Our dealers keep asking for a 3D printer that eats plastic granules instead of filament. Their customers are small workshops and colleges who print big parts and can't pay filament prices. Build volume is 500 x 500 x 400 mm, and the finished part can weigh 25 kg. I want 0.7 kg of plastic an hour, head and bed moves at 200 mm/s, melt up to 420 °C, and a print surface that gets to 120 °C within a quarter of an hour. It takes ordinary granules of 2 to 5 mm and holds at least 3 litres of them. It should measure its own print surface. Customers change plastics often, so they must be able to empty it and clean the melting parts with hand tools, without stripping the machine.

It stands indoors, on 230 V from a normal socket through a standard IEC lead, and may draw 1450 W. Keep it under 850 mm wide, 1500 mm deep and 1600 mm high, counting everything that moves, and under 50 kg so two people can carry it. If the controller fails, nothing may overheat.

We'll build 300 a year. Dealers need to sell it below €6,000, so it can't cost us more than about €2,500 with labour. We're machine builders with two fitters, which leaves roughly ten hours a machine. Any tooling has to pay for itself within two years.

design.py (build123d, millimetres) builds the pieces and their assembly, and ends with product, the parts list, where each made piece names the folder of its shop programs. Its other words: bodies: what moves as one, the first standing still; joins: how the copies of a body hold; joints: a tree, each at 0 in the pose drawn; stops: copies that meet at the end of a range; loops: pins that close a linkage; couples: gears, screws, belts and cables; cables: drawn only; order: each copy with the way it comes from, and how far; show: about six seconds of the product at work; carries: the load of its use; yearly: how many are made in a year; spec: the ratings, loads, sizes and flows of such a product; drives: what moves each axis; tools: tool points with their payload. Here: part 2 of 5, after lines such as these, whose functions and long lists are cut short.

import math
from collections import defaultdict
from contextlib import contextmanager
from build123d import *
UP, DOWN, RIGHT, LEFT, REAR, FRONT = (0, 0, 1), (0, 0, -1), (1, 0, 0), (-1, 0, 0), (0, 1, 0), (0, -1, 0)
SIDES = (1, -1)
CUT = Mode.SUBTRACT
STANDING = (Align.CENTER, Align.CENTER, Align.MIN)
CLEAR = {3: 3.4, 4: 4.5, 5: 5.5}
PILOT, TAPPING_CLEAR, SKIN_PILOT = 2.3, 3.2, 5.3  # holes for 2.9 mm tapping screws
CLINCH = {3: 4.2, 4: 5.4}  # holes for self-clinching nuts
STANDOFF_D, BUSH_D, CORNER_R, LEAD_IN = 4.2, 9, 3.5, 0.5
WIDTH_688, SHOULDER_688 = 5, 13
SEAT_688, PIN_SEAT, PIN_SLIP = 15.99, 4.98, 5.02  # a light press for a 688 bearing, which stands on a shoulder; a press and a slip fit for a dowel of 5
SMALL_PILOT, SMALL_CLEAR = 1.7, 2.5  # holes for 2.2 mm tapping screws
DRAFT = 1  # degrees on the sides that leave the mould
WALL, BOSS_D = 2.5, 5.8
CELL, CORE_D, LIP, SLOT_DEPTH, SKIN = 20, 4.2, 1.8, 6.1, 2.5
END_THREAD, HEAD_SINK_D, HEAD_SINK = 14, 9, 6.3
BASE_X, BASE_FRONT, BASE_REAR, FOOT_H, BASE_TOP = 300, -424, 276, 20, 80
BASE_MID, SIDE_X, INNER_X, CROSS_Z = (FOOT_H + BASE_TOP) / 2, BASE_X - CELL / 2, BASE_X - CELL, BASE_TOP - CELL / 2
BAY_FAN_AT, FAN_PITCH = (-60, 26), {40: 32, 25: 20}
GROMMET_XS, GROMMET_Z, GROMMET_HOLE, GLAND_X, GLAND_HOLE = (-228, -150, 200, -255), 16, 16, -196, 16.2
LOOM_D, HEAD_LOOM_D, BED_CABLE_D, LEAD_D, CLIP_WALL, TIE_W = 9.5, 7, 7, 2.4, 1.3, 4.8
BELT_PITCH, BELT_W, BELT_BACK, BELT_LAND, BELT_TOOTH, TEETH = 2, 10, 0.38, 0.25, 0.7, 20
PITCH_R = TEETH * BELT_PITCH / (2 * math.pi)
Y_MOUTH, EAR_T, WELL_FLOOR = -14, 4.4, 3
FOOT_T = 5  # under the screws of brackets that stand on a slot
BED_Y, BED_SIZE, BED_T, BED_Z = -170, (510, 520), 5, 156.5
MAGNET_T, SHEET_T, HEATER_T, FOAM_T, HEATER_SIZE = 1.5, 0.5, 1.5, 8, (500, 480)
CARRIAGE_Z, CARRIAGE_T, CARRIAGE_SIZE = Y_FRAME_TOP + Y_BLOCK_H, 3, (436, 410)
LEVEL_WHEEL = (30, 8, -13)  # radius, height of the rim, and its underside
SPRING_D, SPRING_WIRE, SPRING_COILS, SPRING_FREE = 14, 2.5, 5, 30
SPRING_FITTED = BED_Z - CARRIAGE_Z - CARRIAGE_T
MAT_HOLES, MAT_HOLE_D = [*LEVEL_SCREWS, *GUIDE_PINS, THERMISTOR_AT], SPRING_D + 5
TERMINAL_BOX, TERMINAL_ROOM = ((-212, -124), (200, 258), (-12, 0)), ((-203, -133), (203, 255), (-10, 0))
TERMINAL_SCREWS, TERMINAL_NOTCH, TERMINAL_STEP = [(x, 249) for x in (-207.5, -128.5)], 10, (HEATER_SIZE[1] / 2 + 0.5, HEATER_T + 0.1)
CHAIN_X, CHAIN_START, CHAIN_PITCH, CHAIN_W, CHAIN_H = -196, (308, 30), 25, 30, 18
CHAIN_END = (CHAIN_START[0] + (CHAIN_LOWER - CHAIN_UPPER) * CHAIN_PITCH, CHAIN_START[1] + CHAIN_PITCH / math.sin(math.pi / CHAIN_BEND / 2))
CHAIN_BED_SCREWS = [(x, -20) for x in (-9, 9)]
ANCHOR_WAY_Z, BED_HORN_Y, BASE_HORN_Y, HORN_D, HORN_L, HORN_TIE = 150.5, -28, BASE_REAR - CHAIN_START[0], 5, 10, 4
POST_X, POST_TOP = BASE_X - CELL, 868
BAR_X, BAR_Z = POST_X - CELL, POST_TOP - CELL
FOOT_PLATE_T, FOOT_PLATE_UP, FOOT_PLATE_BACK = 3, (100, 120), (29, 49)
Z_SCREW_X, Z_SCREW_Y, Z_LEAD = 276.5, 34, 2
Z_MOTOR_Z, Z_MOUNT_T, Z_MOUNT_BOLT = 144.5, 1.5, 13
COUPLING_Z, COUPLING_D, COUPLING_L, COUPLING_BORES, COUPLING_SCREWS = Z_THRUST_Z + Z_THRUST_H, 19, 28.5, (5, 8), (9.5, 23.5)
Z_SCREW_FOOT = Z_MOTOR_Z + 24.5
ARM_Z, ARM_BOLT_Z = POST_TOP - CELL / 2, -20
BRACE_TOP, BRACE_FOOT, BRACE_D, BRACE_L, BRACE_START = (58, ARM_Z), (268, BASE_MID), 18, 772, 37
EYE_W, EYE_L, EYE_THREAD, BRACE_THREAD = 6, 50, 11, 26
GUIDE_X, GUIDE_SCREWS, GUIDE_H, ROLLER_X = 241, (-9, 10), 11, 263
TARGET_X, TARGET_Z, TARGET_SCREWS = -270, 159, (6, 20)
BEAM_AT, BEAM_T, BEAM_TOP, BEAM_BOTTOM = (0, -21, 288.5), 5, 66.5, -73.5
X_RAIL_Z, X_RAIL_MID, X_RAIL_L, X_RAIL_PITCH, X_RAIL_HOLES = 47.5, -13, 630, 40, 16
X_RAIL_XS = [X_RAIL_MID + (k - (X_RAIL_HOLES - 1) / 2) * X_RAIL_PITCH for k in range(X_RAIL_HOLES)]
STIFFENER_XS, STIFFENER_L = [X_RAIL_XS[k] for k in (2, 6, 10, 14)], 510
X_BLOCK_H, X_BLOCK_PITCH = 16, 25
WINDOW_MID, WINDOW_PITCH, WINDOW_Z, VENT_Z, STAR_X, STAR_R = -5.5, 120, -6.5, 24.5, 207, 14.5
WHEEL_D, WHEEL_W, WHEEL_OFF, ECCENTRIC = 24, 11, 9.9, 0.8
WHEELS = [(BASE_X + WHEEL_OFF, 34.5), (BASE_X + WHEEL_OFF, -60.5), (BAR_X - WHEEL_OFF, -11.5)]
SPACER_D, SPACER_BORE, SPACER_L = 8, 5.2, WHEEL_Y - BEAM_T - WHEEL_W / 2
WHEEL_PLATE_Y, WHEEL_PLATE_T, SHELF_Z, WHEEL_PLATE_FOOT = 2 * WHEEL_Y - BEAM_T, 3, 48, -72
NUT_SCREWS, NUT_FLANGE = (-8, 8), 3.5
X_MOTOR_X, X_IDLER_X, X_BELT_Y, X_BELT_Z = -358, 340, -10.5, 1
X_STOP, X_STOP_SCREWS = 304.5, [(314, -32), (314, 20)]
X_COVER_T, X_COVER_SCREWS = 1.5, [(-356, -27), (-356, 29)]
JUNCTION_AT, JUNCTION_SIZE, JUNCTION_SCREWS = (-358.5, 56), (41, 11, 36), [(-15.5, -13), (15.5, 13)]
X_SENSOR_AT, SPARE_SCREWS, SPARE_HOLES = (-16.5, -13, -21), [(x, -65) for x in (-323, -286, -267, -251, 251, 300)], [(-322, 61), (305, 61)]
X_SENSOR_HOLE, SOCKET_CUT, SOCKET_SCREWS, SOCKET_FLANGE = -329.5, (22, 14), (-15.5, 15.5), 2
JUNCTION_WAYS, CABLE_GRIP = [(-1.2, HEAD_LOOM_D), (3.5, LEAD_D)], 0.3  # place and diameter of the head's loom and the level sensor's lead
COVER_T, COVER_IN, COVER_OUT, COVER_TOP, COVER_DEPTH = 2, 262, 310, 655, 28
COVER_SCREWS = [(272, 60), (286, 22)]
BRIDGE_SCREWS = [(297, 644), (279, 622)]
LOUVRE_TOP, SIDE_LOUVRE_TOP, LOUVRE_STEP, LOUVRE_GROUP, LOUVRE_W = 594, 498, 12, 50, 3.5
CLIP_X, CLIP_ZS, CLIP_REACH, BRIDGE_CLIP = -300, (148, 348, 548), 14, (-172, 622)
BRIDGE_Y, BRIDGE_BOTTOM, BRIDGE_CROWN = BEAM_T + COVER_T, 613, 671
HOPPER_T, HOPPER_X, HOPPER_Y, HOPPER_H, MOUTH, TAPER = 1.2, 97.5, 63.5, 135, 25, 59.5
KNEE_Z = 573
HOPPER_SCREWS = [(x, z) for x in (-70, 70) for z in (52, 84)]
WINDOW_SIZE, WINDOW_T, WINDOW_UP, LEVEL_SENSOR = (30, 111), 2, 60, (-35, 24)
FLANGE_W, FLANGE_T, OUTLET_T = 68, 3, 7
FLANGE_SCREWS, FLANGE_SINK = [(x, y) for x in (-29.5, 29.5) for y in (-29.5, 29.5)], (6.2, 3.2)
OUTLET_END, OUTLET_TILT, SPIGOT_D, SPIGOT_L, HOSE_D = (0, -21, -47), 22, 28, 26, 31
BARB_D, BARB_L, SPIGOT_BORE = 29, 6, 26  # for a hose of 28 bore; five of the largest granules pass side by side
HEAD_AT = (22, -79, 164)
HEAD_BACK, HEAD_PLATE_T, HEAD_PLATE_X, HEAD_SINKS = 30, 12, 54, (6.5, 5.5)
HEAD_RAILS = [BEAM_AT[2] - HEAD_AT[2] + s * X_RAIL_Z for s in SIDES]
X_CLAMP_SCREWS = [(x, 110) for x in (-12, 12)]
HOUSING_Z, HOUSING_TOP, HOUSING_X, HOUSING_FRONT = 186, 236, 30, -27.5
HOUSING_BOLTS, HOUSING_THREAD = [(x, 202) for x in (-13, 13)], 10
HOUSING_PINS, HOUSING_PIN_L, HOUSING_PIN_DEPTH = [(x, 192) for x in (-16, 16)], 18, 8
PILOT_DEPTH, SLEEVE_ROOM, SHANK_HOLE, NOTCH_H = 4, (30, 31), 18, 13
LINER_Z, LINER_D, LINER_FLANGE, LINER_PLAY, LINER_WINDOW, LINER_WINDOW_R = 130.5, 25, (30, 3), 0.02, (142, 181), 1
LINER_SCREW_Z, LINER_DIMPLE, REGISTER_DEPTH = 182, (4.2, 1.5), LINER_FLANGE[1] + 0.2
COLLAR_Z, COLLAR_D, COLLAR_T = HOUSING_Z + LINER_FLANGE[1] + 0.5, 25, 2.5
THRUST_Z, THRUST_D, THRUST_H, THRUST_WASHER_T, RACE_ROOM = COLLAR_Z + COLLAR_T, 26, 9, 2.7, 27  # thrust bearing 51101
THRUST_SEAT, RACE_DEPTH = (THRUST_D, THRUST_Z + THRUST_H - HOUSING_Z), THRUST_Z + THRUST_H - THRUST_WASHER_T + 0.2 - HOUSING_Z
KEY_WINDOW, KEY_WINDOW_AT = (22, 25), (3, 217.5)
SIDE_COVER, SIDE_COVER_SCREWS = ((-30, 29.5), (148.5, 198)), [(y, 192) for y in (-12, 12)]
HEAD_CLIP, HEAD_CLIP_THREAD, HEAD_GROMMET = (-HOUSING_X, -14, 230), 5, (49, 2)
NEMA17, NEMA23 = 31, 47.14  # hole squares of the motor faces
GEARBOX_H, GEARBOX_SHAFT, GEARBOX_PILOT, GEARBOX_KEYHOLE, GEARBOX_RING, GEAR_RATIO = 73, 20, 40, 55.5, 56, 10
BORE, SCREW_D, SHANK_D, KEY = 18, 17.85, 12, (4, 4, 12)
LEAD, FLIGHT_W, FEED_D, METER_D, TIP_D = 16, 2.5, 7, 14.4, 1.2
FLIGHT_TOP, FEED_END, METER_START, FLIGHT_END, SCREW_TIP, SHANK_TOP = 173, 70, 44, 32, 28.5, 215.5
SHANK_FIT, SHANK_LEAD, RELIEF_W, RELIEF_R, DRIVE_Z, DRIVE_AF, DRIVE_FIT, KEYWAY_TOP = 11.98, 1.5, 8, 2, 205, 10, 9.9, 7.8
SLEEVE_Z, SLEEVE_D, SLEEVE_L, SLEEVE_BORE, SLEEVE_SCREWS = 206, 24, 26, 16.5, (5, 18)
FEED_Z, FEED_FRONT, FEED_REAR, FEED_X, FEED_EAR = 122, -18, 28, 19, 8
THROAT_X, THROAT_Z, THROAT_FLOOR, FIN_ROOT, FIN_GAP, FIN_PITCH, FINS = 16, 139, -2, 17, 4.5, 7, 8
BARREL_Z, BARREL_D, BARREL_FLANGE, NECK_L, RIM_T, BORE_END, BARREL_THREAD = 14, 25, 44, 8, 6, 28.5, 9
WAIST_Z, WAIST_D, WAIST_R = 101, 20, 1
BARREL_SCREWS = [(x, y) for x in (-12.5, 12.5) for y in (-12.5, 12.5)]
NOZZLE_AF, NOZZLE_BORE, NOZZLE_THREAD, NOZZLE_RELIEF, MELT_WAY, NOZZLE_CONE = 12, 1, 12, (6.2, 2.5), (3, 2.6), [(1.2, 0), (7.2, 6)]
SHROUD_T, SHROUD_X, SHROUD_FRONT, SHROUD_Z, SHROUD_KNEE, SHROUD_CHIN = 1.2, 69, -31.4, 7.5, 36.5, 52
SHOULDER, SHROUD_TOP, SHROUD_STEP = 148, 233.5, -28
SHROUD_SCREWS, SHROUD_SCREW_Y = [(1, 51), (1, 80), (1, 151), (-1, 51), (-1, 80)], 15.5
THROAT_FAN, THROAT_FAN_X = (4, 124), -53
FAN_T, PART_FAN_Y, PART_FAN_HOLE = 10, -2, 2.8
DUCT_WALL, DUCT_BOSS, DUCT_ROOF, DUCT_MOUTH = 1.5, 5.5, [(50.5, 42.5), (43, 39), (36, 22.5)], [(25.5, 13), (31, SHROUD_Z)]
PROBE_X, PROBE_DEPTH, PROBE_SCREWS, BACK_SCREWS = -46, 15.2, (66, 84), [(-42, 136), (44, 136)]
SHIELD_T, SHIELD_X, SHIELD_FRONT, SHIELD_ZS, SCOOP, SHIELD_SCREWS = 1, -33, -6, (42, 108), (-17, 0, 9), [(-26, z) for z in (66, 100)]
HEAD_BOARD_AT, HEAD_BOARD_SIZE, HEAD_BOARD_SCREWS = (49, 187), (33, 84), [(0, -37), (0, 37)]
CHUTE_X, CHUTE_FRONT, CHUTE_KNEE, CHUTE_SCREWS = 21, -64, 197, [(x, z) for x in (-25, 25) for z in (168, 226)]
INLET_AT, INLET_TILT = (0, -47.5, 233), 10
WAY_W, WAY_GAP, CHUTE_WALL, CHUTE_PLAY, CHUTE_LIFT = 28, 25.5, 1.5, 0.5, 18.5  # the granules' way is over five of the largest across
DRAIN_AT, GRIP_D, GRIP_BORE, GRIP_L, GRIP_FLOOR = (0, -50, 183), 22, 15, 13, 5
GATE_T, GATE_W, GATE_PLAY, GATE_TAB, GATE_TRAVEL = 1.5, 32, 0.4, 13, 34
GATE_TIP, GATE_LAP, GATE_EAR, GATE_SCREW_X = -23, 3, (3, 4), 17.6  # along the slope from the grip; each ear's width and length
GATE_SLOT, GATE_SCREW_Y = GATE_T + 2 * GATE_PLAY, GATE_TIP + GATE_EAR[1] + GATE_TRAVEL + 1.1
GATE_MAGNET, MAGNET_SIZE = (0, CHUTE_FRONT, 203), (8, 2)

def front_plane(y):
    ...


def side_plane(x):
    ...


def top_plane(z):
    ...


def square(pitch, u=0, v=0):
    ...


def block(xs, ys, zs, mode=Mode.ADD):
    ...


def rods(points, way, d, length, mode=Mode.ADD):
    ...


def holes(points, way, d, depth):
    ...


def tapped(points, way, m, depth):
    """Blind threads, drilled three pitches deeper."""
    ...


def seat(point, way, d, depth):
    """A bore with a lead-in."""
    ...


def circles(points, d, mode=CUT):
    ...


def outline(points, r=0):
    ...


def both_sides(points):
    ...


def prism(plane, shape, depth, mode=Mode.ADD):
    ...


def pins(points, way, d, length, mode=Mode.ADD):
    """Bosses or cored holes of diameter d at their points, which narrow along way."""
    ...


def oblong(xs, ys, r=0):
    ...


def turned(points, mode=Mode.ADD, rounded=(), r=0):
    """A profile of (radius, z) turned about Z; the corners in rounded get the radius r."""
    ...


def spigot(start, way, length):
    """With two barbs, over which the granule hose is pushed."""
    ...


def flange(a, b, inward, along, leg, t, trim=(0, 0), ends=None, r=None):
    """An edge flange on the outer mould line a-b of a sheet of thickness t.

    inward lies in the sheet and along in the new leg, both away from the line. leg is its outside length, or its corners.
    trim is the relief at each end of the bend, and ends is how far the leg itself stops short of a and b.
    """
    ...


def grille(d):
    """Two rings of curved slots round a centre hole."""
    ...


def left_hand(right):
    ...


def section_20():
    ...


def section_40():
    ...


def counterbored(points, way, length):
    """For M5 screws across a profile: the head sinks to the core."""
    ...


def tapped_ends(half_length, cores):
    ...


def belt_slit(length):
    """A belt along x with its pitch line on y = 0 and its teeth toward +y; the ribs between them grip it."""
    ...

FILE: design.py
def make_terminal_cover():
    """Under the bed plate, over the cut-out and the joints of the mains cores. Its front stands over the mat; the cable enters by the notch."""
    (xs, ys, zs), (room_xs, room_ys, room_zs), (edge, step) = TERMINAL_BOX, TERMINAL_ROOM, TERMINAL_STEP
    with BuildPart() as part:
        prism(Plane.XY, oblong(xs, ys, CORNER_R), zs[0])
        prism(Plane.XY, oblong(room_xs, room_ys, CORNER_R), room_zs[0], CUT)
        block(xs, (ys[0], edge), (-step, 0), CUT)
        block((CHAIN_X - TERMINAL_NOTCH / 2, CHAIN_X + TERMINAL_NOTCH / 2), (edge, ys[1]), room_zs, CUT)
        holes([(*p, 0) for p in TERMINAL_SCREWS], DOWN, CLEAR[3], -zs[0])
    return part.part


def make_build_sheet():
    front = -BED_SIZE[1] / 2
    with BuildPart() as part:
        with BuildSketch():
            RectangleRounded(*BED_SIZE, 4)
            for s in SIDES:
                add(outline([(s * 186, front + 4), (s * 203, front - 16), (s * 230, front - 16), (s * 243, front + 4)], 2))
        extrude(amount=SHEET_T)
    return part.part


def make_insulation():
    with BuildPart() as part:
        with BuildSketch():
            RectangleRounded(*HEATER_SIZE, 4)
            circles(MAT_HOLES, MAT_HOLE_D)
            add(offset(oblong(*TERMINAL_BOX[:2]), 0.5, mode=Mode.PRIVATE), mode=CUT)
        extrude(amount=FOAM_T)
    return part.part


def make_bed_spring():
    with BuildPart() as part:
        Cylinder(SPRING_D / 2, SPRING_FITTED, align=STANDING)
        Hole(SPRING_D / 2 - SPRING_WIRE)
    return part.part


def make_levelling_wheel():
    """Zero on the hub's top face. A fluted rim on a web; an M4 nut is pressed into the hub's hexagon, and the spring draws it onto the floor."""
    r, high, low = LEVEL_WHEEL
    web = low + high - WALL
    with BuildPart() as part:
        with BuildSketch(top_plane(low)):
            Circle(r)
        extrude(amount=high, taper=DRAFT)
        with PolarLocations(r + 1, 24, 7.5), Locations((0, 0, low)):
            Cone(2.4, 2.55, high, align=STANDING, mode=CUT)
        turned([(6.2, low), (r - 3.8, low), (r - 4, web), (6.4, web)], CUT)
        with BuildSketch(top_plane(web)):
            with PolarLocations(17, 6):
                Circle(6)
        extrude(amount=WALL, mode=CUT)
        pins([(0, 0, low + high)], UP, 12, -low - high)
        pins([(0, 0, 0)], DOWN, CLEAR[4], -low, CUT)
        with BuildSketch(top_plane(low)):
            RegularPolygon(3.53, 6, major_radius=False)
        extrude(amount=5, taper=DRAFT * 0.6, mode=CUT)
    return part.part


def chain_tongue(way):
    """The inner cheeks and pins of a chain joint at the origin, reaching toward way along Y."""
    inner = CHAIN_W / 2 - 2.2
    with BuildSketch(side_plane(-inner)) as cheek:
        Circle(CHAIN_H / 2 - 0.5)
        with Locations((way * 6, 0)):
            Rectangle(12, CHAIN_H - 7)
    for x in (-inner, inner - 2):
        extrude(Pos(x + inner, 0, 0) * cheek.sketch, amount=2, dir=RIGHT)
    for s in SIDES:
        rods([(s * inner, 0, 0)], (s, 0, 0), 5, 2.2)


def chain_fork(way, length):
    """The outer cheeks of a chain joint at the origin, with the holes for the pins."""
    with BuildSketch(side_plane(-CHAIN_W / 2)) as cheek:
        Circle(CHAIN_H / 2)
        with Locations((way * length / 2, 0)):
            Rectangle(length, CHAIN_H)
        Circle(2.7, mode=CUT)
    for x in (0, CHAIN_W - 2):
        extrude(Pos(x, 0, 0) * cheek.sketch, amount=2, dir=RIGHT)


def horn(y, z):
    """A peg with a head, to which the bed's leads are tied."""
    rods([(0, y, z)], FRONT, HORN_D, HORN_L)
    block((-HORN_D, HORN_D), (y - HORN_L, y - HORN_L + 3), (z - HORN_D / 2, z + HORN_D / 2))


def make_base_anchor():
    """Zero on the chain's first pin; it hangs on the rear cross member."""
    back, bolt = BASE_HORN_Y, CROSS_Z - CHAIN_START[1]
    with BuildPart() as part:
        block((-CHAIN_W / 2, CHAIN_W / 2), (back, back + FOOT_T), (-CHAIN_H / 2, bolt + 8))
        block((-CHAIN_W / 2, CHAIN_W / 2), (back, -9.5), (-CHAIN_H / 2, CHAIN_H / 2))
        chain_tongue(-1)
        block((-10.8, 10.8), (back, 0), (-6.5, LOOM_D / 2), CUT)
        horn(back, (LOOM_D + HORN_D) / 2)
        holes([(s * 8, back, bolt) for s in SIDES], REAR, CLEAR[4], FOOT_T)
    return part.part


def make_bed_anchor():
    """Zero on the chain's last pin; it stands on the carriage's tail."""
    foot, way, bore = CARRIAGE_Z + CARRIAGE_T - CHAIN_END[1], ANCHOR_WAY_Z - CHAIN_END[1], LOOM_D + 0.5
    with BuildPart() as part:
        block((-CHAIN_W / 2, CHAIN_W / 2), (BED_HORN_Y, -12), (foot, CHAIN_H / 2))
        chain_fork(-1, 14)
        holes([(0, BED_HORN_Y, way)], REAR, bore, 16)
        block((-bore / 2, bore / 2), (BED_HORN_Y, -12), (way, 6), CUT)
        horn(BED_HORN_Y, way - (LOOM_D + HORN_D) / 2)
        holes([(x, y, foot) for x, y in CHAIN_BED_SCREWS], UP, PILOT, 12)
    return part.part


# Portal

def make_upright():
    """Zero at its foot; the wheels run in the V slots of its narrow faces."""
    h = POST_TOP - BASE_TOP
    with BuildPart() as part:
        prism(Plane.XY, section_40(), h)
        holes([(CELL / 2, 0, 0)], UP, 5, END_THREAD)
        counterbored([(CELL, 0, BAR_Z - BASE_TOP + s * CELL / 2) for s in SIDES], LEFT, 2 * CELL)
    return part.part


def make_left_upright():
    with BuildPart() as part:
        add(left_hand(make_upright()))
        holes([(TARGET_X + POST_X, -CELL / 2, TARGET_Z + z - BASE_TOP) for z in TARGET_SCREWS], REAR, PILOT, SKIN_PILOT)
    return part.part


def make_top_bar():
    with BuildPart() as part:
        prism(Plane((-BAR_X, 0, 0), x_dir=DOWN, z_dir=RIGHT), section_40(), 2 * BAR_X)
        tapped_ends(BAR_X, [(0, s * CELL / 2) for s in SIDES])
    return part.part


def make_foot_plate():
    """Zero at its corner, on the upright's and the side member's slots."""
    up, back = FOOT_PLATE_UP[1] - CROSS_Z + 9, FOOT_PLATE_BACK[1] + 9
    with BuildPart() as part:
        with BuildSketch():
            add(outline([(-8.5, -8.5), (back, -8.5), (back, 8.5), (8.5, 8.5), (8.5, up), (-8.5, up)], 1))
            circles([(0, z - CROSS_Z) for z in FOOT_PLATE_UP] + [(y, 0) for y in FOOT_PLATE_BACK], CLEAR[5])
        extrude(amount=FOOT_PLATE_T)
    return part.part


def make_z_motor_mount():
    """Zero in the motor's face. Its outer skirt stands on the side member."""
    t, x, front = Z_MOUNT_T, BASE_X - Z_SCREW_X, CELL / 2 - Z_SCREW_Y
    with BuildPart() as part:
        with BuildSketch():
            add(outline(both_sides([(x, front), (x, 21)])))
            Circle(11.2, mode=CUT)
            circles(square(NEMA17), CLEAR[3])
        extrude(amount=t)
        flange((-x, front, 0), (x, front, 0), REAR, UP, 21, t, trim=(9, 4))
        flange((x, front, t), (x, 21, t), LEFT, DOWN, Z_MOTOR_Z + t - BASE_TOP, t, trim=(4, 0), ends=(1, 0))
        holes([(POST_X - Z_SCREW_X + s * CELL / 2, front, Z_MOUNT_BOLT) for s in SIDES], REAR, CLEAR[4], t)
    return part.part


def make_left_z_motor_mount():
    return left_hand(make_z_motor_mount())


def make_coupling():
    with BuildPart() as part:
        Cylinder(COUPLING_D / 2, COUPLING_L, align=STANDING)
        chamfer(part.edges().filter_by(GeomType.CIRCLE), LEAD_IN)
        holes([(0, 0, 0)], UP, COUPLING_BORES[0], COUPLING_L)
        holes([(0, 0, Z_SCREW_FOOT - COUPLING_Z)], UP, COUPLING_BORES[1], COUPLING_L)
        holes([(0, 0, z) for z in COUPLING_SCREWS], REAR, 4, COUPLING_D)
    return part.part


def brace_arm_places():
    """Outline, flange (as spans), bolts, and the thread for the brace's eye."""
    x, front, eye = BASE_X - Z_SCREW_X, CELL / 2 - Z_SCREW_Y, BRACE_TOP[0] - Z_SCREW_Y
    corners = [(-13.5, front), (x, front), (x, eye + 8), (5, eye + 8), (-13.5, 10)]
    bolts = [(POST_X - Z_SCREW_X + s * CELL / 2, front, ARM_BOLT_Z) for s in SIDES]
    return corners, ((-13.5, x), (front, front + FOOT_T), (ARM_BOLT_Z - 7, 0)), bolts, (x, eye, 0)


def make_brace_arm():
    """Zero on the lead screw's axis, at mid height. Seat for a 688 bearing."""
    corners, lug, bolts, eye = brace_arm_places()
    with BuildPart() as part:
        prism(top_plane(-CELL / 2), outline(corners), CELL)
        block(*lug)
        holes([(0, 0, CELL / 2)], DOWN, SHOULDER_688, CELL)
        seat((0, 0, CELL / 2), DOWN, SEAT_688, CELL / 2)
        holes(bolts, REAR, CLEAR[5], FOOT_T)
        tapped([eye], LEFT, 5, EYE_THREAD)
    return part.part


def make_left_brace_arm():
    return left_hand(make_brace_arm())


def make_brace():
    with BuildPart() as part:
        Cylinder(BRACE_D / 2, BRACE_L, align=STANDING)
        tapped([(0, 0, 0)], UP, 5, BRACE_THREAD)
        tapped([(0, 0, BRACE_L)], DOWN, 5, BRACE_THREAD)
    return part.part


def roller_place():
    """Of the right guide roller: it runs on the front of the slotted cover."""
    return Vector(ROLLER_X, BEAM_AT[1] + BEAM_T - 5, POST_TOP + GUIDE_H / 2)


def make_guide():
    """Zero on the top bar. Its roller keeps the hopper frame from leaning forward."""
    x, y, z = roller_place() - Vector(GUIDE_X, 0, POST_TOP)
    with BuildPart() as part:
        prism(Plane.XY, outline([(-19, 10), (-19, -8), (4, y - 5.5), (x - 3, y - 5.5), (x - 3, 10)], 1), GUIDE_H)
        rods([(x - 3, y, z)], RIGHT, 5, 3)
        holes([(x, y, z)], LEFT, PILOT, 11)
        holes([(a, 0, 0) for a in GUIDE_SCREWS], UP, CLEAR[4], GUIDE_H)
    return part.part


def make_left_guide():
    return left_hand(make_guide())


def make_probe_target():
    """Zero on the left upright's front. The left laser probe takes its zero from the arm's top."""
    with BuildPart() as part:
        prism(side_plane(-20), oblong((-34, 0), (0, 26), 2), 28)
        prism(side_plane(-22), oblong((-82, 0), (0, 10), 2), 12)
        holes([(0, 0, z) for z in TARGET_SCREWS], FRONT, TAPPING_CLEAR, 4)
        holes([(0, -4, z) for z in TARGET_SCREWS], FRONT, 7, 30)
    return part.part


# Beam

def make_beam_plate():
    edge = [(-380, 74), (-380, -25.5), (-332, BEAM_BOTTOM), (312, BEAM_BOTTOM), (323, -62.5), (323, 39), (312, 51), (310, BEAM_TOP),
            (-318, BEAM_TOP), (-318, 74)]
    rail_holes = [(x, s * X_RAIL_Z) for x in X_RAIL_XS for s in SIDES]
    with BuildPart() as part:
        with BuildSketch(front_plane(0)):
            add(outline(edge, 2))
            with Locations((WINDOW_MID, WINDOW_Z)):
                with GridLocations(WINDOW_PITCH, 1, 3, 1):
                    SlotOverall(100, 30, mode=CUT)
                with GridLocations(2 * STAR_X, 1, 2, 1):
                    Polygon(*[Vector(0, STAR_R * (0.42 if k % 2 else 1)).rotate(Axis.Z, 36 * k) for k in range(10)], align=None, mode=CUT)
            with Locations((WINDOW_MID, VENT_Z)):
                with GridLocations(WINDOW_PITCH, 1, 4, 1):
                    SlotOverall(60, 10, mode=CUT)
                with GridLocations(WINDOW_PITCH, 1, 3, 1):
                    Circle(5, mode=CUT)
            circles([(X_MOTOR_X, X_BELT_Z)], 22.4)
            with Locations(JUNCTION_AT):
                Rectangle(*SOCKET_CUT, mode=CUT)
            circles([p for p in rail_holes if p[0] not in STIFFENER_XS] + X_COVER_SCREWS + SPARE_SCREWS, 3)
            circles([(JUNCTION_AT[0] + x, JUNCTION_AT[1]) for x in SOCKET_SCREWS], 3)
            circles([p for p in rail_holes if p[0] in STIFFENER_XS] + square(NEMA17, X_MOTOR_X, X_BELT_Z), CLEAR[3])
            circles([(JUNCTION_AT[0] + x, JUNCTION_AT[1] + z) for x, z in JUNCTION_SCREWS] + SPARE_HOLES, CLEAR[3])
            circles([(s * x, z) for s in SIDES for x, z in X_STOP_SCREWS], 4)
            circles([(s * x, z) for s in SIDES for x, z in COVER_SCREWS], CLEAR[4])
            circles([(s * x, z) for s in SIDES for x, z in WHEELS[:2]], 5.1)
            circles([(s * WHEELS[2][0], WHEELS[2][1] + ECCENTRIC) for s in SIDES], 7.1)
            circles([(X_SENSOR_HOLE, X_SENSOR_AT[2])], BUSH_D)
        extrude(amount=-BEAM_T)
    return part.part


def make_stiffener():
    with BuildPart() as part:
        prism(Plane((-STIFFENER_L / 2, 0, 0), x_dir=REAR, z_dir=RIGHT), section_20(), STIFFENER_L)
    return part.part


def make_wheel_spacer():
    with BuildPart() as part:
        Cylinder(SPACER_D / 2, SPACER_L, align=STANDING)
        Hole(SPACER_BORE / 2)
    return part.part


def make_wheel_plate():
    """Behind the right upright, zero on the upright's middle. Its shelf carries the lead nut; its foot trips the home sensor and lands on the stop."""
    t, x, y = WHEEL_PLATE_T, Z_SCREW_X - POST_X, Z_SCREW_Y - BEAM_AT[1] - WHEEL_PLATE_Y
    with BuildPart() as part:
        with BuildSketch(front_plane(0)):
            Polygon((-20, SHELF_Z), (-20, 22), (-40, -2), (-40, -21), (-16, WHEEL_PLATE_FOOT), (36, WHEEL_PLATE_FOOT), (42, -66), (42, -42), (30, -30),
                    (30, -4), (42, 8), (42, SHELF_Z), align=None)
            circles([(a - POST_X, z) for a, z in WHEELS[:2]], 5.1)
            circles([(WHEELS[2][0] - POST_X, WHEELS[2][1] + ECCENTRIC)], 7.1)
        extrude(amount=-t)
        shelf = [(a, b, SHELF_Z) for a, b in ((-20, 0), (42, 0), (42, 12), (x + 14, y + 18), (-20, y + 18))]
        flange(shelf[0], shelf[1], DOWN, REAR, shelf, t)
        holes([(x, y, SHELF_Z)], DOWN, 10.6, t)
        holes([(x + a, y, SHELF_Z) for a in NUT_SCREWS], DOWN, 3, t)
    return part.part


def make_left_wheel_plate():
    return left_hand(make_wheel_plate())


def make_x_stop():
    """The head's left end stop, with a square channel for the home sensor. Zero on the beam, in the stop face."""
    x, y, z = X_SENSOR_AT
    with BuildPart() as part:
        block((-27.5, 0), (-23, 0), (-39.5, 39.5))
        block((-27.5, 0), (X_BELT_Y - 7, 0), (X_BELT_Z - 9, X_BELT_Z + 9), CUT)
        holes([(X_STOP - WHEELS[0][0], 0, WHEELS[0][1])], FRONT, 12, 4)
        screws = [(X_STOP - a, -23, b) for a, b in X_STOP_SCREWS]
        holes(screws, REAR, CLEAR[4], 23)
        holes(screws, REAR, 8, 23 - WELL_FLOOR)
        block((-27.5, 0), (-21, y), (z - 4.3, z + 4.3), CUT)
        block((-27.5, -22.5), (y, 0), (z - 4.3, z + 4.3), CUT)
        holes([X_SENSOR_AT], FRONT, 6, 10)
        holes([X_SENSOR_AT], REAR, PILOT, 10)
    return part.part


def make_pulley_cover():
    """Zero on the beam, on the motor's axis."""
    t, left, right, half, deep = X_COVER_T, -23.5, 23, 20.5, 21
    with BuildPart() as part:
        block((left, right), (-deep, t - deep), (-half, half))
        flange((left, -deep, -half), (left, -deep, half), RIGHT, REAR, 81, t, trim=(4, 4), ends=(1.7, 1.7))
        for s in SIDES:
            flange((left, -deep, s * half), (right, -deep, s * half), (0, 0, -s), REAR, deep, t, trim=(4, 0), ends=(4, 0))
            flange((left + 4, 0, s * (half - t)), (right, 0, s * (half - t)), FRONT, (0, 0, s), 14, t, trim=(6, 0))
        holes([(x - X_MOTOR_X, 0, z - X_BELT_Z) for x, z in X_COVER_SCREWS], FRONT, CLEAR[3], t)
    return part.part


def make_junction_box():
    """The cores turn up in it from the socket. Its saddle presses their sheaths on the beam."""
    w, d, h = JUNCTION_SIZE
    with BuildPart() as part:
        block((-w / 2, w / 2), (-d, 0), (-h / 2, h / 2))
        chamfer(part.edges().group_by(Axis.Y)[0], 1)
        block((2 - w / 2, w / 2 - 2), (2 - d, 0), (2 - h / 2, h / 2 - 2), CUT)
        for x, z in JUNCTION_SCREWS:
            block((x - 3.5, x + 3.5), (2 - d, 0), (z - 3.5, z + 3.5))
        holes([(x, 0, z) for x, z in JUNCTION_SCREWS], FRONT, PILOT, 9)
        block((-8, 8), (2 - d, 0), (h / 2 - 6, h / 2))
        for x, size in JUNCTION_WAYS:
            holes([(x, CABLE_GRIP - size / 2, 0)], UP, size, h / 2)
            block((x - size / 2, x + size / 2), (CABLE_GRIP - size / 2, 0), (0, h / 2), CUT)
    return part.part


# Hopper frame

def slotted_cover():
    t, middle = COVER_T, 288.5
    with BuildPart() as part:
        with BuildSketch(front_plane(0)):
            Polygon((COVER_IN, 12), (302, 12), (302, 53), (COVER_OUT, 53), (COVER_OUT, COVER_TOP), (290, COVER_TOP),
                    (COVER_IN, COVER_TOP - 28), align=None)
            with Locations(*[(middle, LOUVRE_TOP - g * LOUVRE_GROUP - k * LOUVRE_STEP) for g in range(11) for k in range(3)]):
                SlotOverall(35, LOUVRE_W, rotation=-45, mode=CUT)
            circles(COVER_SCREWS, CLINCH[4])
            circles(BRIDGE_SCREWS, CLEAR[4])
        extrude(amount=-t)
        flange((COVER_OUT, 0, 53), (COVER_OUT, 0, COVER_TOP), LEFT, REAR, COVER_DEPTH, t)
        with BuildSketch(side_plane(COVER_OUT)):
            with Locations(*[(16, SIDE_LOUVRE_TOP - g * LOUVRE_GROUP - k * LOUVRE_STEP) for g in range(9) for k in range(3)]):
                SlotOverall(19, LOUVRE_W, rotation=42)
            with Locations((15.5, 562)):  # for the key, to the top bar's screws
                RectangleRounded(13, 80, 2)
        extrude(amount=-t, mode=CUT)
    return part.part


def make_right_cover():
    return slotted_cover()


def make_left_cover():
    with BuildPart() as part:
        add(left_hand(slotted_cover()))
        holes([(CLIP_X, 0, z) for z in CLIP_ZS], REAR, CLINCH[3], COVER_T)
    return part.part


def make_bridge():
    """Zero in the middle of its lower front edge."""
    t, x, crown, end = COVER_T, COVER_OUT - 5, BRIDGE_CROWN - BRIDGE_BOTTOM, COVER_TOP + 1.5 - BRIDGE_BOTTOM
    with BuildPart() as part:
        with BuildSketch(front_plane(0)):
            Polygon(*both_sides([(x, 0), (x, end), (100, crown)]), align=None)
            circles([(s * a, z - BRIDGE_BOTTOM) for s in SIDES for a, z in BRIDGE_SCREWS], CLINCH[4])
            circles([(BRIDGE_CLIP[0], BRIDGE_CLIP[1] - BRIDGE_BOTTOM)], CLINCH[3])
            circles([(a, KNEE_Z + z - BRIDGE_BOTTOM) for a, z in HOPPER_SCREWS], CLEAR[4])
        extrude(amount=-t)
        for s in SIDES:
            high, low = Vector(s * 100, 0, crown), Vector(s * x, 0, end)
            flange(high - (low - high) * 0.005, low + (low - high) * 0.005, (s * (end - crown), 0, 100 - x), REAR, 23, t, trim=(3, 3))
    return part.part


def taper_flap(a, b, inward):
    """One face of the hopper's funnel, bent in from the lower edge a-b of a wall."""
    a, b, inward = Vector(a), Vector(b), Vector(inward)
    run, middle = (b - a).normalized(), inward * -MOUTH + Vector(0, 0, -TAPER)
    corners = [a + run * 1.4, b - run * 1.4, middle + run * (MOUTH - 1.4), middle - run * (MOUTH - 1.4)]
    flange(a, b, UP, middle - (a + b) / 2, corners, HOPPER_T, trim=(3.2, 3.2))


def make_hopper_front():
    """Front and sides. Zero on the hopper's axis, where the funnel begins."""
    t, x, y = HOPPER_T, HOPPER_X, HOPPER_Y
    with BuildPart() as part:
        block((-x, x), (-y, t - y), (0, HOPPER_H))
        with BuildSketch(front_plane(-y)):
            with Locations((0, WINDOW_UP)):
                Rectangle(*WINDOW_SIZE)
        extrude(amount=-t, mode=CUT)
        for s in SIDES:
            flange((s * x, -y, 0), (s * x, -y, HOPPER_H), (-s, 0, 0), REAR, 2 * y - t, t, trim=(2.5, 0), ends=(0, 0))
            taper_flap((s * x, -y, 0), (s * x, y, 0), (-s, 0, 0))
        taper_flap((-x, -y, 0), (x, -y, 0), REAR)
    return part.part


def make_hopper_back():
    with BuildPart() as part:
        with BuildSketch(front_plane(HOPPER_Y)):
            Rectangle(2 * HOPPER_X, HOPPER_H, align=(Align.CENTER, Align.MIN))
            circles(HOPPER_SCREWS, CLEAR[4])
            circles([LEVEL_SENSOR], 12.3)
        extrude(amount=HOPPER_T)
        taper_flap((-HOPPER_X, HOPPER_Y, 0), (HOPPER_X, HOPPER_Y, 0), FRONT)
    return part.part


def make_hopper_flange():
    with BuildPart() as part:
        with BuildSketch():
            RectangleRounded(FLANGE_W, FLANGE_W, 2)
            RectangleRounded(2 * MOUTH - 3, 2 * MOUTH - 3, 1, mode=CUT)
            circles(FLANGE_SCREWS, CLEAR[3])
        extrude(amount=FLANGE_T)
    return part.part


def make_lid():
    t, r = HOPPER_T, 0.7
    x, y = HOPPER_X + t + r, HOPPER_Y + t + r
    with BuildPart() as part:
        block((-x, x), (-y, y), (0, t))
        for s in SIDES:
            flange((-x, s * y, t), (x, s * y, t), (0, -s, 0), DOWN, 13.5, t, trim=(2.6, 2.6), ends=(1.4, 1.4), r=r)
            flange((s * x, -y, t), (s * x, y, t), (-s, 0, 0), DOWN, 13.5, t, trim=(2.6, 2.6), ends=(1, 1), r=r)
    return part.part


def window_ticks():
    """From x to x at each height."""
    return [(-10, -1 if k % 5 == 0 else -6, (k - 5) * 9.3) for k in range(11)]


def make_window(marked=True):
    with BuildPart() as part:
        with BuildSketch():
            RectangleRounded(WINDOW_SIZE[0] + 14, WINDOW_SIZE[1] + 5, 2)
        extrude(amount=WINDOW_T)
        for x0, x1, y in window_ticks() if marked else []:
            block((x0, x1), (y - 0.1, y + 0.1), (WINDOW_T - 0.3, WINDOW_T), CUT)
    return part.part

def outlet_way():
    return Vector(DOWN).rotate(Axis.X, -OUTLET_TILT)


def make_outlet():
    """Zero in its top face."""
    end = Plane(OUTLET_END, x_dir=RIGHT, z_dir=-outlet_way())
    with BuildPart() as part:
        with BuildSketch():
            RectangleRounded(FLANGE_W, FLANGE_W, 2)
            circles(FLANGE_SCREWS, CLEAR[3])
        extrude(amount=-OUTLET_T)
        holes([(*p, -OUTLET_T) for p in FLANGE_SCREWS], UP, *FLANGE_SINK)
        with BuildSketch(top_plane(-OUTLET_T)):
            RectangleRounded(49, 49, 12)
        with BuildSketch(end):
            RectangleRounded(34, 34, 16)
        loft()
        spigot(OUTLET_END, outlet_way(), SPIGOT_L)
        with BuildSketch():
            RectangleRounded(2 * MOUTH - 3, 2 * MOUTH - 3, 6)
        with BuildSketch(top_plane(-OUTLET_T)):
            RectangleRounded(42, 42, 10)
        with BuildSketch(end):
            RectangleRounded(SPIGOT_BORE, SPIGOT_BORE, SPIGOT_BORE / 2 - 0.3)
        loft(ruled=True, mode=CUT)
        holes([OUTLET_END], outlet_way(), SPIGOT_BORE, SPIGOT_L)
    return part.part


# Head

def head_block_screws():
    return [p for z in HEAD_RAILS for p in square(X_BLOCK_PITCH, 0, z)]


def back_plate_screws():
    return BACK_SCREWS + [(s * x, z) for s in SIDES for x, z in SHIELD_SCREWS + [(PROBE_X, h) for h in PROBE_SCREWS]]


def make_head_carriage():
    back = HEAD_BACK + HEAD_PLATE_T
    with BuildPart() as part:
        prism(front_plane(back), outline(both_sides([(HEAD_PLATE_X, 58), (HEAD_PLATE_X, 144), (HOUSING_X, 144), (HOUSING_X, 209)]), 6), HEAD_PLATE_T)
        front = [(x, HEAD_BACK, z) for x, z in head_block_screws() + X_CLAMP_SCREWS]
        holes(front, REAR, CLEAR[3], HEAD_PLATE_T)
        holes(front, REAR, *HEAD_SINKS)
        holes([(x, back, z) for x, z in HOUSING_BOLTS], FRONT, CLEAR[5], HEAD_PLATE_T)
        holes([(x, back, z) for x, z in HOUSING_PINS], FRONT, PIN_SEAT, HEAD_PLATE_T)
        holes([(x, HEAD_BACK, z) for x, z in back_plate_screws()], REAR, 3, HEAD_PLATE_T)
    return part.part


def make_x_clamp():
    """Behind the carriage, which shuts the slit for both ends of the belt."""
    back, run = HEAD_BACK + HEAD_PLATE_T, BEAM_AT[2] + X_BELT_Z - PITCH_R - HEAD_AT[2]
    with BuildPart() as part:
        block((-20, 20), (back, back + 12.5), (105, run + 7))
        prism(Plane((0, back, run), x_dir=RIGHT, z_dir=FRONT), belt_slit(40), -BELT_W - 1, CUT)
        holes([(x, back, z) for x, z in X_CLAMP_SCREWS], REAR, PILOT, 11)
    return part.part


def chute_notch():
    """Room for the chute in the front of the housing and the feed block."""
    with BuildSketch() as notch:
        with Locations((0, HOUSING_FRONT)):
            RectangleRounded(2 * FEED_X, 2 * (FEED_FRONT - HOUSING_FRONT), CORNER_R)
    return notch.sketch


def make_drive_housing():
    """Gearbox above; below, the liner's register and the 51101 thrust bearing, whose turning washer runs clear. The windows give a key access to the sleeve."""
    with BuildPart() as part:
        block((-HOUSING_X, HOUSING_X), (HOUSING_FRONT, HEAD_BACK), (HOUSING_Z, HOUSING_TOP))
        chamfer(part.edges().filter_by(Axis.Z), 1.5)
        seat((0, 0, HOUSING_TOP), DOWN, GEARBOX_PILOT, PILOT_DEPTH)
        holes([(0, 0, HOUSING_TOP)], DOWN, *SLEEVE_ROOM)
        seat((0, 0, HOUSING_Z), UP, LINER_FLANGE[0], REGISTER_DEPTH)
        holes([(0, 0, HOUSING_Z)], UP, RACE_ROOM, RACE_DEPTH)
        holes([(0, 0, HOUSING_Z)], UP, *THRUST_SEAT)
        holes([(0, 0, HOUSING_Z)], UP, SHANK_HOLE, HOUSING_TOP - HOUSING_Z)
        holes([(x, y, HOUSING_Z) for x, y in square(NEMA23)], UP, CLEAR[4], HOUSING_TOP - HOUSING_Z)
        tapped([(x, HEAD_BACK, z) for x, z in HOUSING_BOLTS], FRONT, 5, HOUSING_THREAD)
        holes([(x, HEAD_BACK, z) for x, z in HOUSING_PINS], FRONT, PIN_SLIP, HOUSING_PIN_DEPTH)
        tapped([HEAD_CLIP, *[(-HOUSING_X, *p) for p in SIDE_COVER_SCREWS]], RIGHT, 3, HEAD_CLIP_THREAD)
        with BuildSketch(side_plane(-HOUSING_X)):
            with Locations(KEY_WINDOW_AT):
                RectangleRounded(*KEY_WINDOW, CORNER_R)
        extrude(amount=2 * HOUSING_X, mode=CUT)
        prism(top_plane(HOUSING_Z), chute_notch(), NOTCH_H, CUT)
    return part.part


def make_side_cover():
    """On the housing's left. It keeps the throat fan's air in the fins."""
    with BuildPart() as part:
        with BuildSketch(side_plane(-HOUSING_X)):
            add(oblong(*SIDE_COVER, 2))
            circles(SIDE_COVER_SCREWS, CLEAR[3])
        extrude(amount=-SHROUD_T)
    return part.part


def fin_slots():
    """The lowest z of each."""
    return [HOUSING_Z - FEED_EAR - FIN_GAP - FIN_PITCH * k for k in range(FINS)]


def make_feed_block():
    """One bore centres the liner and the barrel's neck. The chute's end fills the throat."""
    ear = HOUSING_Z - FEED_EAR
    with BuildPart() as part:
        block((-FEED_X, FEED_X), (FEED_FRONT, FEED_REAR), (FEED_Z, ear))
        block((-HOUSING_X, HOUSING_X), (HOUSING_FRONT, FEED_REAR), (ear, HOUSING_Z))
        prism(top_plane(ear), chute_notch(), FEED_EAR, CUT)
        holes([(x, y, ear) for x, y in square(NEMA23)], UP, CLEAR[4], FEED_EAR)
        seat((0, 0, FEED_Z), UP, LINER_D, HOUSING_Z - FEED_Z)
        tapped([(x, y, FEED_Z) for x, y in BARREL_SCREWS], UP, 4, BARREL_THREAD)
        holes([(0, 0, LINER_SCREW_Z)], REAR, 4, FEED_REAR)
        prism(front_plane(FEED_FRONT), oblong((-THROAT_X, THROAT_X), (THROAT_Z, HOUSING_TOP), CORNER_R), FEED_FRONT - THROAT_FLOOR, CUT)
        for z in fin_slots():
            block((-FEED_X, FEED_X), (FIN_ROOT, FEED_REAR), (z, z + FIN_GAP), CUT)
    return part.part


def liner_outline():
    body, rim, top = (LINER_D - LINER_PLAY) / 2, (LINER_FLANGE[0] - LINER_PLAY) / 2, HOUSING_Z + LINER_FLANGE[1]
    return [(body - LEAD_IN, LINER_Z), (body, LINER_Z + LEAD_IN), (body, HOUSING_Z), (rim, HOUSING_Z), (rim, top - LEAD_IN), (rim - LEAD_IN, top)]


def make_liner():
    """The hardened feed section and the screw's journal bearing. Its flange centres the drive housing; a set screw keeps its window to the front."""
    points = liner_outline()
    with BuildPart() as part:
        turned([(BORE / 2, LINER_Z), *points, (BORE / 2, points[-1][1])])
        prism(side_plane(-LINER_D), oblong((-LINER_D, THROAT_FLOOR), LINER_WINDOW, LINER_WINDOW_R), 2 * LINER_D, CUT)
        holes([(0, LINER_D / 2, LINER_SCREW_Z)], FRONT, *LINER_DIMPLE)
    return part.part


def make_thrust_collar():
    """Loose on the screw's shoulder, it backs the ball track. It stays in the housing when the screw is drawn."""
    with BuildPart() as part:
        Cylinder(COLLAR_D / 2, COLLAR_T, align=STANDING)
        seat((0, 0, 0), UP, SHANK_D, COLLAR_T)
    return part.part


def screw_root():
    """The core of the screw as (radius, z), from the feed end down; it swells only where the barrel is hot."""
    return [(FEED_D / 2, FLIGHT_TOP + RELIEF_W), (FEED_D / 2, FEED_END), (METER_D / 2, METER_START), (METER_D / 2, FLIGHT_END)]


def drive_hexagon():
    with BuildSketch() as shape:
        RegularPolygon(DRIVE_FIT / 2, 6, major_radius=False, rotation=30)
    return shape.sketch


def make_screw():
    """A right-hand compression screw of 2.4 : 1 by volume; its feed channel, 5.5 deep, takes granules of 5 mm.

    Its hexagon passes through the thrust bearing, so that it can be drawn downward with the barrel.
    """
    shank = SHANK_FIT / 2
    turns = math.ceil((FLIGHT_TOP - FLIGHT_END) / LEAD) + 1
    with BuildPart() as flight:
        for k in range(turns):
            z = FLIGHT_TOP + LEAD / 2 - (k + 1) * LEAD
            with BuildSketch(Plane.XZ):
                with Locations((FEED_D / 2 - 0.5, z)):
                    Rectangle((SCREW_D - FEED_D) / 2 + 0.5, FLIGHT_W, align=(Align.MIN, Align.CENTER))
            sweep(path=Edge.make_helix(LEAD, LEAD, BORE / 2, center=(0, 0, z)), is_frenet=True, clean=False)
        block((-BORE, BORE), (-BORE, BORE), (FLIGHT_END, FLIGHT_TOP), Mode.INTERSECT)
    with BuildPart() as part:
        top = [(0, SHANK_TOP), (shank - SHANK_LEAD, SHANK_TOP), (shank, SHANK_TOP - SHANK_LEAD), (shank, COLLAR_Z), (SCREW_D / 2, COLLAR_Z),
               (SCREW_D / 2, FLIGHT_TOP + RELIEF_W)]
        turned([*top, *screw_root(), (TIP_D / 2, SCREW_TIP), (0, SCREW_TIP)], rounded=screw_root()[:1], r=RELIEF_R)
        with BuildSketch(top_plane(DRIVE_Z)):
            Circle(SHANK_D)
            add(drive_hexagon(), mode=CUT)
        extrude(amount=SHANK_TOP - DRIVE_Z, mode=CUT)
        add(flight.part, clean=False)
    return part.part


def make_drive_sleeve():
    """Keyed to the gearbox's shaft above, with a hexagon for the screw below."""
    with BuildPart() as part:
        Cylinder(SLEEVE_D / 2, SLEEVE_L, align=STANDING)
        chamfer(part.edges().filter_by(GeomType.CIRCLE), LEAD_IN)
        holes([(0, 0, SLEEVE_L)], DOWN, SHANK_D, SLEEVE_BORE)
        hexagon(DRIVE_AF, 0, SLEEVE_L, CUT)
        block((0, KEYWAY_TOP), (-KEY[0] / 2, KEY[0] / 2), (0, SLEEVE_L), CUT)
        holes([(0, 0, z) for z in SLEEVE_SCREWS], FRONT, 4, SLEEVE_D)
    return part.part


def barrel_outline():
    shoulder, top = FEED_Z, FEED_Z + NECK_L
    neck, body, rim = LINER_D / 2 - 0.02, BARREL_D / 2, BARREL_FLANGE / 2
    return [(body - LEAD_IN, BARREL_Z), (body, BARREL_Z + LEAD_IN), (body, shoulder - RIM_T), (rim, shoulder - RIM_T), (rim, shoulder), (neck, shoulder),
            (neck, top - LEAD_IN), (neck - LEAD_IN, top)]


def make_barrel():
    """Its thin waist keeps the heat from the throat. The bore ends in the drill's cone, which leads the melt to the nozzle's M8 thread."""
    cone, points = (BORE - 8) / 2 / math.tan(math.radians(70)), barrel_outline()
    waist = [(WAIST_D / 2, WAIST_Z), (WAIST_D / 2, points[2][1])]
    with BuildPart() as part:
        outside = [*points[:2], (BARREL_D / 2, WAIST_Z), *waist, *points[3:]]
        turned([(4, BARREL_Z), *outside, (BORE / 2, FEED_Z + NECK_L), (BORE / 2, BORE_END), (4, BORE_END - cone)], rounded=waist, r=WAIST_R)
        holes([(x, y, FEED_Z) for x, y in BARREL_SCREWS], DOWN, CLEAR[4], RIM_T)
    return part.part


def make_nozzle():
    top, (relief, width), (melt, floor) = BARREL_Z + NOZZLE_THREAD, NOZZLE_RELIEF, MELT_WAY
    with BuildPart() as part:
        with BuildSketch():
            RegularPolygon(NOZZLE_AF / 2, 6, major_radius=False)
        extrude(amount=top)
        turned([(NOZZLE_BORE / 2, 0), *NOZZLE_CONE, (NOZZLE_CONE[1][0], BARREL_Z), (relief / 2, BARREL_Z), (relief / 2, BARREL_Z + width),
                (4, BARREL_Z + width), (4, top - 0.8),
                (3.2, top), (melt / 2, top), (melt / 2, floor), (NOZZLE_BORE / 2, floor - 0.6)], Mode.INTERSECT)
    return part.part


def make_back_plate():
    t, x, low, top = SHROUD_T, SHROUD_X - SHROUD_T, SHROUD_KNEE + 4, SHROUD_TOP - 2
    with BuildPart() as part:
        with BuildSketch(front_plane(HEAD_BACK)):
            Polygon((-x, low), (x, low), (x, 160), (x - 1, 160), (x - 1, top), (HOUSING_X + 1, top), (HOUSING_X + 1, 146), (THROAT_FAN_X, 146),
                    (THROAT_FAN_X, 97), (-x, 97), align=None)
            circles(back_plate_screws(), CLEAR[3])
            circles([(HEAD_BOARD_AT[0] + a, HEAD_BOARD_AT[1] + z) for a, z in HEAD_BOARD_SCREWS], STANDOFF_D)
        extrude(amount=t)
        flange((x, HEAD_BACK, low), (x, HEAD_BACK, 160), LEFT, FRONT, 22, t, trim=(0, 2))
        flange((-x, HEAD_BACK, low), (-x, HEAD_BACK, 97), RIGHT, FRONT, 22, t)
        flange((THROAT_FAN_X, HEAD_BACK, 100), (THROAT_FAN_X, HEAD_BACK, 146), RIGHT, FRONT, 48, t, trim=(2, 0))
        flange((HOUSING_X + 1, HEAD_BACK, top), (x - 1, HEAD_BACK, top), DOWN, FRONT, 42, t, ends=(0, 2))
        with BuildSketch(top_plane(top)), Locations(HEAD_GROMMET):  # the loom is laid in from the front, with its plug on
            Circle(GROMMET_HOLE / 2)
            Rectangle(HEAD_LOOM_D + 0.5, 20, align=(Align.CENTER, Align.MAX))
        extrude(amount=-t, mode=CUT)
        for s, z in SHROUD_SCREWS:
            holes([(s * x, SHROUD_SCREW_Y, z)], (-s, 0, 0), PILOT, t)
        holes([(THROAT_FAN_X, *THROAT_FAN)], RIGHT, 36, t)
        holes([(THROAT_FAN_X, y, z) for y, z in square(FAN_PITCH[40], *THROAT_FAN)], RIGHT, PILOT, t)
    return part.part


def make_heat_shield():
    """Bright, between the heaters and the probe. Its scoop turns some of the throat fan's air down over the probe."""
    t, x, back, (low, high) = SHIELD_T, SHIELD_X, HEAD_BACK - SHROUD_T, SHIELD_ZS
    with BuildPart() as part:
        block((x, x + t), (SHIELD_FRONT, back), SHIELD_ZS)
        flange((x, back, low), (x, back, high), FRONT, RIGHT, 13, t, trim=(0, 3))
        flange((x + t, SHIELD_FRONT, high), (x + t, back - 3, high), DOWN, SCOOP, Vector(SCOOP).length, t)
        block((x, x + t), (back - 3, back), (high - 3, high), CUT)
        holes([(a, back, z) for a, z in SHIELD_SCREWS], FRONT, CLEAR[3], t)
    return part.part


def make_right_heat_shield():
    """For the right probe. Here the air comes from the fins, so the mirrored scoop turns some of it up, away from the probe."""
    return left_hand(make_heat_shield())


def chin_plane(s):
    """On the outside of a slanted lower face of the shroud, where a part fan sits."""
    return Plane((s * (SHROUD_X + SHROUD_CHIN) / 2, PART_FAN_Y, (SHROUD_KNEE + SHROUD_Z) / 2), x_dir=REAR,
                 z_dir=(s * (SHROUD_KNEE - SHROUD_Z), 0, SHROUD_CHIN - SHROUD_X))


def make_shroud():
    t, x, y, deep = SHROUD_T, SHROUD_X, SHROUD_FRONT, HEAD_BACK - SHROUD_FRONT
    with BuildPart() as part:
        with BuildSketch(front_plane(y)):
            Polygon((-x, SHROUD_KNEE), (-SHROUD_CHIN, SHROUD_Z), (SHROUD_CHIN, SHROUD_Z), (x, SHROUD_KNEE), (x, SHROUD_TOP),
                    (SHROUD_STEP, SHROUD_TOP), (SHROUD_STEP, SHOULDER), (-x, SHOULDER), align=None)
            add(oblong((-THROAT_X, THROAT_X), chute_opening()), mode=CUT)
            circles(CHUTE_SCREWS, PILOT)
            circles([(5.2 * (i - 6 + j % 2 / 2), 68 + 4.5 * j) for j in range(14) for i in range(13 - j % 2)], 2.2)
        extrude(amount=-t)
        for s, top, inner in ((1, SHROUD_TOP, HOUSING_X + 0.5), (-1, SHOULDER, -HOUSING_X - 0.5)):
            knee, chin = Vector(s * x, y, SHROUD_KNEE), Vector(s * SHROUD_CHIN, y, SHROUD_Z)
            flange(knee, (s * x, y, top), (-s, 0, 0), REAR, deep, t, trim=(2, 3.2), ends=(0.5, 1.4))
            flange(knee, chin, -chin_plane(s).z_dir, REAR, deep, t, trim=(2, 2), ends=(0.5, 0))
            flange((s * x, y, top), (inner - s * 1.5, y, top), DOWN, REAR, deep, t, trim=(3.2, 1.5), ends=(1, 1.5))
            with BuildSketch(chin_plane(s)):
                add(grille(22))
                circles(square(FAN_PITCH[25]), PART_FAN_HOLE, Mode.ADD)
            extrude(amount=-t, mode=CUT)
        for s, z in SHROUD_SCREWS:
            holes([(s * x, SHROUD_SCREW_Y, z)], (-s, 0, 0), TAPPING_CLEAR, t)
        prism(Plane((-x, *THROAT_FAN), x_dir=REAR, z_dir=RIGHT), grille(32), t, CUT)
        with BuildSketch(side_plane(x)):
            with Locations((-12, 142)):
                with GridLocations(1, 6, 1, 4):
                    SlotOverall(14, 2.5)
        extrude(amount=-t, mode=CUT)
        with BuildSketch(top_plane(SHROUD_TOP)):  # room for the loom's grommet
            with Locations((HEAD_GROMMET[0], HEAD_BACK)):
                SlotCenterToCenter(2 * (HEAD_BACK - HEAD_GROMMET[1]), GROMMET_HOLE + 6.5, rotation=90)
        extrude(amount=-t, mode=CUT)
    return part.part


def make_fan_duct():
    """On the outlet of a part fan, whose air it turns down to the bead. Zero under the nozzle, in the fan's middle plane."""
    half, fan = 12.5, chin_plane(1).offset(-SHROUD_T - FAN_T)
    seat_plane = Plane(fan.origin - Vector(0, PART_FAN_Y, 0), x_dir=fan.x_dir, z_dir=fan.z_dir)
    low, high = (seat_plane.from_local_coords((0, s * half)) for s in (-1, 1))
    screws = [seat_plane.from_local_coords(p) for p in square(FAN_PITCH[25])]
    lips = [Vector(x, 0, z) for x, z in DUCT_MOUTH]
    side = outline([(low.X, low.Z), (high.X, high.Z), *DUCT_ROOF, *DUCT_MOUTH])
    with BuildPart() as part:
        prism(front_plane(half), side, 2 * half)
        with BuildSketch(front_plane(0)):
            add(side)
            offset(amount=-DUCT_WALL, kind=Kind.INTERSECTION)
        extrude(amount=half - DUCT_WALL, both=True, mode=CUT)
        with BuildSketch(Plane((lips[0] + lips[1]) / 2, x_dir=REAR, z_dir=(lips[1] - lips[0]).cross(Vector(REAR)))):
            Rectangle(2 * (half - DUCT_WALL), (lips[1] - lips[0]).length - 2 * DUCT_WALL)
        extrude(amount=2 * DUCT_WALL, mode=CUT)
        holes([seat_plane.origin], -fan.z_dir, 2 * (half - DUCT_WALL) - 1, DUCT_WALL)
        rods(screws, -fan.z_dir, 4.8, DUCT_BOSS)
        holes(screws, -fan.z_dir, SMALL_PILOT, DUCT_BOSS)
    return part.part


def drain_plane():
    """On the chute's slanted floor, looking out."""
    return Plane(DRAIN_AT, x_dir=RIGHT, z_dir=(0, -1, -1))


def inlet_way():
    return Vector(UP).rotate(Axis.X, INLET_TILT)


def slope(y, out=0):
    """The point (y, z) on the chute's slanted face, or so far outside that face."""
    return y, CHUTE_KNEE + CHUTE_FRONT - y - out * math.sqrt(2)


def chute_opening():
    """From z to z in the shroud. The chute goes in high, and is let down into its place."""
    return slope(SHROUD_FRONT + SHROUD_T, GATE_SLOT + CHUTE_WALL)[1] - 0.3, slope(SHROUD_FRONT, -WAY_GAP - CHUTE_WALL)[1] + CHUTE_LIFT + CHUTE_PLAY


def gate_screws():
    return [(s * GATE_SCREW_X, GATE_SCREW_Y, GATE_SLOT + CHUTE_WALL) for s in SIDES]


def make_chute():
    """It leads the granules through the shroud and the feed block up to the liner. In front of the shroud the gate is its floor."""
    y, top, drain, skin = SHROUD_FRONT, INLET_AT[2], drain_plane(), GATE_SLOT + CHUTE_WALL
    face, end, half, inner = FEED_FRONT - CHUTE_PLAY, THROAT_FLOOR - CHUTE_PLAY, THROAT_X - CHUTE_PLAY, CHUTE_FRONT + MAGNET_SIZE[1] + CHUTE_WALL
    knee, sill, high = drain.to_local_coords(Vector(0, *slope(CHUTE_FRONT))).Y, LINER_WINDOW[0], HOUSING_Z - CHUTE_PLAY
    lip, groove = tuple(drain.from_local_coords((0, knee, skin)))[1:], GATE_W / 2 + GATE_EAR[0] + GATE_PLAY
    with BuildPart() as neck:
        roof = -WAY_GAP - CHUTE_WALL
        prism(side_plane(-half), outline([slope(y, skin), slope(end, skin), (end, high), (face, high), slope(face, roof), slope(y, roof)]), 2 * half)
        prism(front_plane(0), oblong((-half, half), (THROAT_Z + CHUTE_PLAY, top), CORNER_R), -y, Mode.INTERSECT)
    with BuildPart() as part:
        prism(side_plane(-CHUTE_X), outline([(y, top), (CHUTE_FRONT, top), slope(CHUTE_FRONT), lip, slope(y, skin)]), 2 * CHUTE_X)
        block((-CHUTE_X - 7, CHUTE_X + 7), (y - 2.5, y), (163, top - 2))
        add(neck.part)
        spigot(Vector(INLET_AT) - inlet_way() * 3, inlet_way(), SPIGOT_L + 6)
        way = [(y - 2, top - 3), (inner, top - 3), slope(inner, GATE_SLOT), (slope(sill, GATE_SLOT)[1], sill), (0, sill), (0, slope(face, -WAY_GAP)[1]),
               slope(face, -WAY_GAP), slope(y - 2, -WAY_GAP)]
        prism(side_plane(-WAY_W / 2), outline(way), WAY_W, CUT)
        holes([(0, 0, FEED_Z)], UP, LINER_D + 2 * CHUTE_PLAY, HOUSING_Z - FEED_Z)
        seat(Vector(INLET_AT) + inlet_way() * (SPIGOT_L + 3), -inlet_way(), SPIGOT_BORE, SPIGOT_L + 9)
        prism(drain, oblong((-WAY_W / 2, WAY_W / 2), (GATE_TIP + GATE_LAP, knee)), skin, CUT)
        slot = [(GATE_TIP - 1, 0), (knee, 0), (knee, GATE_SLOT + LEAD_IN), (knee - 1.5, GATE_SLOT), (GATE_TIP - 1, GATE_SLOT)]
        prism(Plane(drain.from_local_coords((-groove, 0)), x_dir=drain.y_dir, z_dir=RIGHT), outline(slot), 2 * groove, CUT)
        for d, depth in ((SMALL_CLEAR, CHUTE_WALL), (SMALL_PILOT, 11)):
            holes([drain.from_local_coords(p) for p in gate_screws()], -drain.z_dir, d, depth)
        holes([GATE_MAGNET], REAR, MAGNET_SIZE[0] + 0.3, MAGNET_SIZE[1])
        holes([(x, y, z) for x, z in CHUTE_SCREWS], FRONT, TAPPING_CLEAR, 2.5)
    return part.part
